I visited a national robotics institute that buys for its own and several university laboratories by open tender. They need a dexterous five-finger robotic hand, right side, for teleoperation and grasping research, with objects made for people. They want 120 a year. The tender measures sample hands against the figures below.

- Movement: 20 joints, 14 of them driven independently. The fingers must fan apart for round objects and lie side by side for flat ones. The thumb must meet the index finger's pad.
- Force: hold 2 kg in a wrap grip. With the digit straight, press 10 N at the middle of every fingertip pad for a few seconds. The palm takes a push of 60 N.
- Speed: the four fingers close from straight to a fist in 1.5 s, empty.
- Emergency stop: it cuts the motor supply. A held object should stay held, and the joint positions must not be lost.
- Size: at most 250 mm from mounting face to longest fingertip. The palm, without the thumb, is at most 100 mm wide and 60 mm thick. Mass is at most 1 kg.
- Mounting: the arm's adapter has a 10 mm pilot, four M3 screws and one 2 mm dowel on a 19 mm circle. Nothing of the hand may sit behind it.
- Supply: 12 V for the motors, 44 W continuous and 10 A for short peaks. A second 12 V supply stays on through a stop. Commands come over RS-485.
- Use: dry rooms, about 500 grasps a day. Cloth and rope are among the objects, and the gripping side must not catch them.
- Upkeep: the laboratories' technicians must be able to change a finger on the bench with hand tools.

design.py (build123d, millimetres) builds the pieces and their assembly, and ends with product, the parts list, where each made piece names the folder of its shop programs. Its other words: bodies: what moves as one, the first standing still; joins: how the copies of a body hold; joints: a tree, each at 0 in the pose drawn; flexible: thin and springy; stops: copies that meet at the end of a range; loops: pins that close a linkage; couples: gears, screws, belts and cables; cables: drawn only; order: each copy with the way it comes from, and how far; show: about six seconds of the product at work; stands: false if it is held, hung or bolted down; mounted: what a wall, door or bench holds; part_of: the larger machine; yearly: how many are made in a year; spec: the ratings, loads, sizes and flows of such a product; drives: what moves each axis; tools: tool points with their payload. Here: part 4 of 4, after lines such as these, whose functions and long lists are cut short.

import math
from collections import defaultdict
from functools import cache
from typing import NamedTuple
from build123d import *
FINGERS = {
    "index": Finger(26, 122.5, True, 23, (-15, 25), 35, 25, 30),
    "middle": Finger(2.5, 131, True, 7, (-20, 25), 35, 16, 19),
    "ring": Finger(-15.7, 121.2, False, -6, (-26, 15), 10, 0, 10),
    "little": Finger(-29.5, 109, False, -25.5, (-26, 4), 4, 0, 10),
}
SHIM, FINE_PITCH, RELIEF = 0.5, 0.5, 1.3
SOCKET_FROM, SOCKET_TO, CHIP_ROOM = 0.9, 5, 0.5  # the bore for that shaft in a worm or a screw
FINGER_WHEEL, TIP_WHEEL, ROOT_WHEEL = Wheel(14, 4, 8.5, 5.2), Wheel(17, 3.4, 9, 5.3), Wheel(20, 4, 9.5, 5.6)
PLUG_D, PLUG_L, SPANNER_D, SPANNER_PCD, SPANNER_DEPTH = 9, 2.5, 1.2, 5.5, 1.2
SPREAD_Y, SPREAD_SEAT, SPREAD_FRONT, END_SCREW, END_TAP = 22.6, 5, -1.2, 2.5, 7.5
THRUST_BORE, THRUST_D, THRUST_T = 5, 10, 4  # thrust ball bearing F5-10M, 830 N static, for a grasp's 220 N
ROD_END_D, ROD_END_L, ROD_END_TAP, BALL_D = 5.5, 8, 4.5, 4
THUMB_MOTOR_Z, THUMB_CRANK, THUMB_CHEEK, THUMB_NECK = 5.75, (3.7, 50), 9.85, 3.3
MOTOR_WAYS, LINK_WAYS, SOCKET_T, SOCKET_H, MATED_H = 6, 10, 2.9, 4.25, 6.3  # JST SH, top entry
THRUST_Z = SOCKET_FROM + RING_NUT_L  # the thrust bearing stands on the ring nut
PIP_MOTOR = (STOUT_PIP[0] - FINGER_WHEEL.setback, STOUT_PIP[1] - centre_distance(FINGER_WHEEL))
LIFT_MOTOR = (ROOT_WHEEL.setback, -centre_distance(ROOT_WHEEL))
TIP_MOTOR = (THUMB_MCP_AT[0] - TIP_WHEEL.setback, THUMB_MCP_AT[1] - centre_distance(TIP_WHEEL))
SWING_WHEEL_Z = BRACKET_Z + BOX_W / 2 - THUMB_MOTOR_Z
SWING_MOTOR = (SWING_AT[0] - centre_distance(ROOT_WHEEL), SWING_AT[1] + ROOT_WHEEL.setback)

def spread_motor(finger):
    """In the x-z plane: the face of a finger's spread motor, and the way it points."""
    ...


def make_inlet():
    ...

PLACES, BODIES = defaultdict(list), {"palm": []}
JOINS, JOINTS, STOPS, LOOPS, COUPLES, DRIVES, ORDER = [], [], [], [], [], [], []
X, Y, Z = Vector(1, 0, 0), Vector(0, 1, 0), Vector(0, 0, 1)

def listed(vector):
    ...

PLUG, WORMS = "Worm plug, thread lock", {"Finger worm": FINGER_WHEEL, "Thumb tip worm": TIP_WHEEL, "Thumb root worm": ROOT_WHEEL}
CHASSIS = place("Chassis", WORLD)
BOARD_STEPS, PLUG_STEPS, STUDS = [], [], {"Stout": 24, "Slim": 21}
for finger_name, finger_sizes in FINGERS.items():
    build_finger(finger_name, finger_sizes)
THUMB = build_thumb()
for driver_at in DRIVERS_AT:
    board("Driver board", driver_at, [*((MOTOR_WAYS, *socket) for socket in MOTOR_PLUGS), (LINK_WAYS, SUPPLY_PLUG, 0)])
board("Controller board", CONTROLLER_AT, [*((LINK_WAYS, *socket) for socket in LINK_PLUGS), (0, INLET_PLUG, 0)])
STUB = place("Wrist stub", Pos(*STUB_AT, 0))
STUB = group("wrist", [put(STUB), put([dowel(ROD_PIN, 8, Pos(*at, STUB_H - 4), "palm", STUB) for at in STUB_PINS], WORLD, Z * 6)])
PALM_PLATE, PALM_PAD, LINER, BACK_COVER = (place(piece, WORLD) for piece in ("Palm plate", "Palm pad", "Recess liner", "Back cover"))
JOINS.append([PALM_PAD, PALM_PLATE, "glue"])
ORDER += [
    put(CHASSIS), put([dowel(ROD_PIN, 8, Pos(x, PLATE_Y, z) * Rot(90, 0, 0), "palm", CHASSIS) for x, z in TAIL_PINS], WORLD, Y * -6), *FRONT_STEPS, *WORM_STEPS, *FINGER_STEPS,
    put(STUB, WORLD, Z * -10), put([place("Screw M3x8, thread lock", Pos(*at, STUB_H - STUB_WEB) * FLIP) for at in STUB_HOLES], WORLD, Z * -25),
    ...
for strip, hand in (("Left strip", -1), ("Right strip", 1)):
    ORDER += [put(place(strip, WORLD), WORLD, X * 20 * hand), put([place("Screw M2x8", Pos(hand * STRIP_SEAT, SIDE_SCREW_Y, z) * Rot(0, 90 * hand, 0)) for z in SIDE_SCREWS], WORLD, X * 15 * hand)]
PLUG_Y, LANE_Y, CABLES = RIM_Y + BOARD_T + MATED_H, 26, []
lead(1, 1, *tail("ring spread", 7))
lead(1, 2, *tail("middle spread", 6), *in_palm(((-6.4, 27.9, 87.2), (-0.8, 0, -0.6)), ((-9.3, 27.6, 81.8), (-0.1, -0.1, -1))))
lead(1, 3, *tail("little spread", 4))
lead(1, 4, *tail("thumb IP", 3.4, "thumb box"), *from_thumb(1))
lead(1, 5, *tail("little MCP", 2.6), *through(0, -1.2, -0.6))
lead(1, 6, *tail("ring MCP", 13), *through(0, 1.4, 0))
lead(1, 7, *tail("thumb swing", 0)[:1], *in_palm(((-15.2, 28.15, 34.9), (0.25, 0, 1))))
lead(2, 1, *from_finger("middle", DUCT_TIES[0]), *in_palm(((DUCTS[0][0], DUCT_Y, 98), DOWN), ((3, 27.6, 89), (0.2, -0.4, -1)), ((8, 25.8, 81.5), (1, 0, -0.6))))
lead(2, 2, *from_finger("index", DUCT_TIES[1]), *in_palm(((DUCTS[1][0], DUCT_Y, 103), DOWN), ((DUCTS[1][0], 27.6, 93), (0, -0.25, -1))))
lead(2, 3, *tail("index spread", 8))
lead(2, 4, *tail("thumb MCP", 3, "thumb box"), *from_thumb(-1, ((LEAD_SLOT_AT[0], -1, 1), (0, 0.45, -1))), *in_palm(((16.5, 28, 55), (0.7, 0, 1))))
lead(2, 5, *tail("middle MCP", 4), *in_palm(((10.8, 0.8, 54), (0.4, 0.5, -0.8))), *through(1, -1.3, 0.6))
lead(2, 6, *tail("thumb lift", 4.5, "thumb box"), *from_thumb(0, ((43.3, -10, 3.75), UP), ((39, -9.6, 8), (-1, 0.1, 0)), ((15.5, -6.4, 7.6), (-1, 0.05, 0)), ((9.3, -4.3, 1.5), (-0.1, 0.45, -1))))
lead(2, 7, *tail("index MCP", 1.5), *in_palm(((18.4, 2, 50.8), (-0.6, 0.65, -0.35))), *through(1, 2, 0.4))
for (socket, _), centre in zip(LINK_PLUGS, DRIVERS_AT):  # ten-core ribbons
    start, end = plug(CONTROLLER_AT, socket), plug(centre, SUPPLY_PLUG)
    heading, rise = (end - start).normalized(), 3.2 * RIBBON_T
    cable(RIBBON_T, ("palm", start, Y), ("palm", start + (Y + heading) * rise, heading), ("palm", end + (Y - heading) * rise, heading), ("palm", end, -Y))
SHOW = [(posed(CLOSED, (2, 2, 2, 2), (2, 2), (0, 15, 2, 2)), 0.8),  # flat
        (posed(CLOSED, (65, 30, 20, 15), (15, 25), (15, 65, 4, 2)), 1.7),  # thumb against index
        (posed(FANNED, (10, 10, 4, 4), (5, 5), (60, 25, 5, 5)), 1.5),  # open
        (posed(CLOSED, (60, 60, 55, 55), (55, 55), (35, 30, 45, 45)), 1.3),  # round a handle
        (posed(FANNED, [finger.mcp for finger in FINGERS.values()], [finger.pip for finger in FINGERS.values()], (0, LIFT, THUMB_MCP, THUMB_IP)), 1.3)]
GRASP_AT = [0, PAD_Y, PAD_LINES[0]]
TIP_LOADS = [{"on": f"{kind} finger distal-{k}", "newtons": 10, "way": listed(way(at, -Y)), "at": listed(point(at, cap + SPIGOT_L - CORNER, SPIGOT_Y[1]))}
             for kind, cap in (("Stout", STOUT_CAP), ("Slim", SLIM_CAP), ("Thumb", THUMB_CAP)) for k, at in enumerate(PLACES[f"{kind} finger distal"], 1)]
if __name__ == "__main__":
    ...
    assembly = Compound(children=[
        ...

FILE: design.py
        *[at * make_inlet() for at in PLACES["Inlet"]],  # Inlet
    ])


def made(material, finish, *names):
    return {name: {"folder": name.split(",")[0].lower().replace(" ", "_").replace("finger_", ""), "material": material, "finish": finish} | ({"threads": PLUG_THREADS[name]} if name in PLUG_THREADS else {}) for name in names}


def thread(diameter, pitch, start, end, male=True):
    return {"male": male, "d": diameter, "pitch": pitch, "from": start, "to": end}


def plug_thread(face, forward, wheel):
    return thread(PLUG_D, FINE_PITCH, *(listed(Vector(face) + Vector(forward) * length) for length in (wheel.plug, wheel.plug + PLUG_L)), male=False)


def motor_pieces(ratio):
    """Its shaft is cut to length, and its lead ends in a JST SH plug."""
    unit = {"bought": f"N20 DC motor 12 V 0.75 A, carbon brushes, with {ratio}:1 spur gearhead and encoder", "material": "steel", "finish": "steel"}
    return {f"Gearmotor {ratio}": unit | {"grams": 10}, f"Gearmotor {ratio} shaft": unit | {"grams": 0.5}}


PLUG_THREADS = {
    PLUG: [thread(PLUG_D, FINE_PITCH, [0, 0, 0], [0, 0, PLUG_L])],
    "Chassis": [plug_thread((x, SPREAD_Y, z), (way_x, 0, way_z), FINGER_WHEEL) for (x, z), (way_x, way_z) in map(spread_motor, FINGERS.values())],
    "Stout finger proximal": [plug_thread((*PIP_MOTOR, 0), X, FINGER_WHEEL)],
    "Thumb box": [plug_thread((*TIP_MOTOR, THUMB_MOTOR_Z), X, TIP_WHEEL)],
    "Thumb lid": [plug_thread((*TIP_MOTOR, -THUMB_MOTOR_Z), X, TIP_WHEEL), plug_thread((*LIFT_MOTOR, -THUMB_MOTOR_Z), -X, ROOT_WHEEL)],
    "Thumb bracket": [plug_thread((*SWING_MOTOR, SWING_WHEEL_Z), -Y, ROOT_WHEEL)],
}
BALL_SCREW = {"bought": "miniature ball screw 4 x 1 with plain nut, preloaded, end machined", "material": "steel", "finish": "steel"}
ROD_END = {"bought": "miniature rod end M2, ball 4 with bore 2 and two collars, 5.5 wide", "material": "stainless steel", "finish": "stainless steel"}
LIGHT, DARK = "#b9bdbc anodised", "#48494b plastic"

product = {
    "name": "Dexterous five-finger robot hand",
    "yearly": 120,
    "part_of": "robot arm",
    "stands": False,
    "mounted": ["Wrist stub-1"],
    "pieces": {
        **made("aluminium 6061-T6", "#3c3d3f anodised", "Chassis", "Thumb bracket", "Drive frame"),
        **made("aluminium 6061-T6", "#48494b anodised", "Wrist stub"),
        **made("aluminium 6061-T6", LIGHT, "Stout base block", "Slim base block", "Stout finger proximal", "Stout finger middle", "Stout finger distal", "Slim finger proximal", "Slim finger middle",
               "Slim finger distal", "Thumb box", "Thumb lid", "Thumb finger proximal", "Thumb finger distal"),
        **made("silicone", "#c3c7c6 rubber", "Stout finger pad", "Slim finger pad", "Thumb finger pad"),
        **made("PA12", DARK, "Palm plate", "Heel shell", "Recess liner", "Back cover", "Left strip", "Right strip", "Swing guard"),
        **made("PA12", "#b9bdbc plastic", "PIP guard", "Thumb guard", "Motor cover", "Lead anchor"),
        **made("rubber NBR", "#48494b rubber", "Palm pad"),
        **made("rubber NBR", "#c3c7c6 rubber", "Thumb cover"),
        **made("stainless steel 304", "stainless steel", "Thumb yoke"),
        **made("alloy steel 42CrMo4", "steel", *WORMS, "Spread shaft", "PIP shaft", "Thumb shaft"),  # the worms hardened to 50 HRC, the shafts from tempered bar, 30 HRC
        **made("phosphor bronze", "bronze", "Slider", "Spread wheel", "PIP wheel", "Thumb tip wheel", "Joint bush", "Joint sleeve", "Spread bush", "Worm cup", "Screw bush"),  # hard CuSn8; all that slides or meshes gets MoS2 grease
        **made("phosphor bronze", "#3c3d3f blackened", PLUG, "Thumb root wheel"),  # seen in the recess of the palm; what runs stays bare
        **made("nickel silver", "nickel silver", "Stout finger link", "Slim finger long link", "Slim finger short link", "Thumb link"),
        **made("FR4", "green", "Driver board", "Controller board"),
        **motor_pieces(210),
        **motor_pieces(50),
        "Ball screw": BALL_SCREW | {"threads": [thread(THRUST_BORE, FINE_PITCH, [0, 0, SOCKET_FROM], [0, 0, THRUST_Z + 0.5])]},
        "Ball nut": BALL_SCREW,
        "Ring nut, thread lock": {"bought": "bearing lock nut M5x0.5", "material": "steel", "finish": "steel", "threads": [thread(THRUST_BORE, FINE_PITCH, [0, 0, SOCKET_FROM], [0, 0, THRUST_Z], False)]},
        "Rod end": ROD_END | {"threads": [thread(2, 0.4, [ROD_END_L, 0, 0], [ROD_END_L - ROD_END_TAP, 0, 0], False)]},
        "Rod end ball": ROD_END,
        **{f"Push rod M2x{length}, thread lock": {"bought": f"ROD M2x{length}"} for length in STUDS.values()},
        **{f"MF105 {ring} ring": {"bought": "flanged ball bearing MF105ZZ 5x10x4", "material": "steel", "finish": "steel"} for ring in ("outer", "inner")},
        **{f"Thrust bearing {ring} washer": {"bought": "thrust ball bearing F5-10M 5x10x4", "material": "steel", "finish": "steel"} for ring in ("housing", "shaft")},
        **{name: {"bought": "hardened dowel pin DIN 6325 m6 " + name.split()[1], "material": "bearing steel 100Cr6", "finish": "steel"} for name in PLACES if name.startswith("Dowel")},
        **{name: {"bought": "ISO4762 " + name.split()[1].strip(",")} | ({"finish": "steel"} if "M1.6" in name else {}) for name in PLACES if name.startswith("Screw M")},
        "Washer M2.5": {"bought": "ISO7089 M2.5"},
        **{name: {"bought": "cable tie 1.8 x 71", "material": "PA6", "finish": "black plastic", "flexible": True} for name in ("Cable tie", "Thumb cable tie")},
        "Grommet": {"bought": "slit rubber grommet for a hole of 10", "material": "rubber", "finish": "black rubber"},
        "Shim 5": {"bought": "shim ring 5x6.4x0.5", "material": "steel", "finish": "steel"},
        "Spread shim": {"bought": "shim ring 6x9x0.3, from a set of 0.1 to 0.5", "material": "steel", "finish": "steel"},
        **{f"{kind} {ways}": {"bought": f"JST SH {name.format(ways)}, 1 A a contact", "material": "PA6", "finish": "#e8e2d0 plastic"}
           for kind, name in (("Socket", "header BM{:02}B-SRSS-TB"), ("Plug", "plug SHR-{:02}V-S")) for ways in (MOTOR_WAYS, LINK_WAYS)},
        "Inlet": {"bought": "Molex Nano-Fit header 105310, 8 ways, latching, 6.5 A a contact", "material": "PA6", "finish": "black plastic"},
    },
    "bodies": BODIES,
    "joins": JOINS,
    "joints": JOINTS,
    "stops": STOPS,
    "loops": LOOPS,
    "couples": COUPLES,
    "drives": DRIVES,
    "order": ORDER,
    "tools": [{"on": "Palm pad-1", "at": GRASP_AT, "payload_kg": 2}],  # the fingers share this load, 0.2 N m at each knuckle
    # Rails. The arm's lead plugs into the inlet in the back cover, with RS-485 and two supplies:
    #   motors, 12 V, 3.5 A rated and 7.6 A with all bridges at their limits; fuse 8 A; the stop button in the arm's cabinet cuts it
    #   logic, 12 V, 0.1 A; fuse 0.5 A; it stays on through a stop, so no count is lost. Each board makes its own 3.3 V for processor and encoders.
    # A ribbon takes both to each driver board, 3.8 A on four cores a pole. A motor's lead has two cores for its winding and four for its encoder.
    # Each motor has a bridge of its own, which limits its current and reports it to the processor: this sets the grip, and finds the stops.
    #   Driver board-1, sockets 1 to 7: ring, middle and little spread, thumb IP (0.5 A); little MCP, ring MCP, thumb swing (0.6 A)
    #   Driver board-2, sockets 1 to 7: middle PIP, index PIP, index spread, thumb MCP (0.5 A); middle MCP, thumb lift, index MCP (0.6 A)
    # After power-up each axis homes at 0.15 A on its stop; the knuckles' stop is the roof of the drive frame, and the fingers spread outward in turn.
    # There are no brakes: the worms lock, and the knuckles can be prised open when the motors are off.
    "cables": CABLES,
    "show": [{"move": pose, "seconds": seconds} for pose, seconds in SHOW],
    "spec": {"grams": 800,
             "volts": 12, "watts": 44,  # the boards, and all motors at their rated torque
             "mates": [["Wrist stub-1", "PCD 19"]],
             "loads": [{"on": "Palm pad-1", "newtons": 60, "way": [0, 1, 0], "at": GRASP_AT}, *TIP_LOADS]},
}
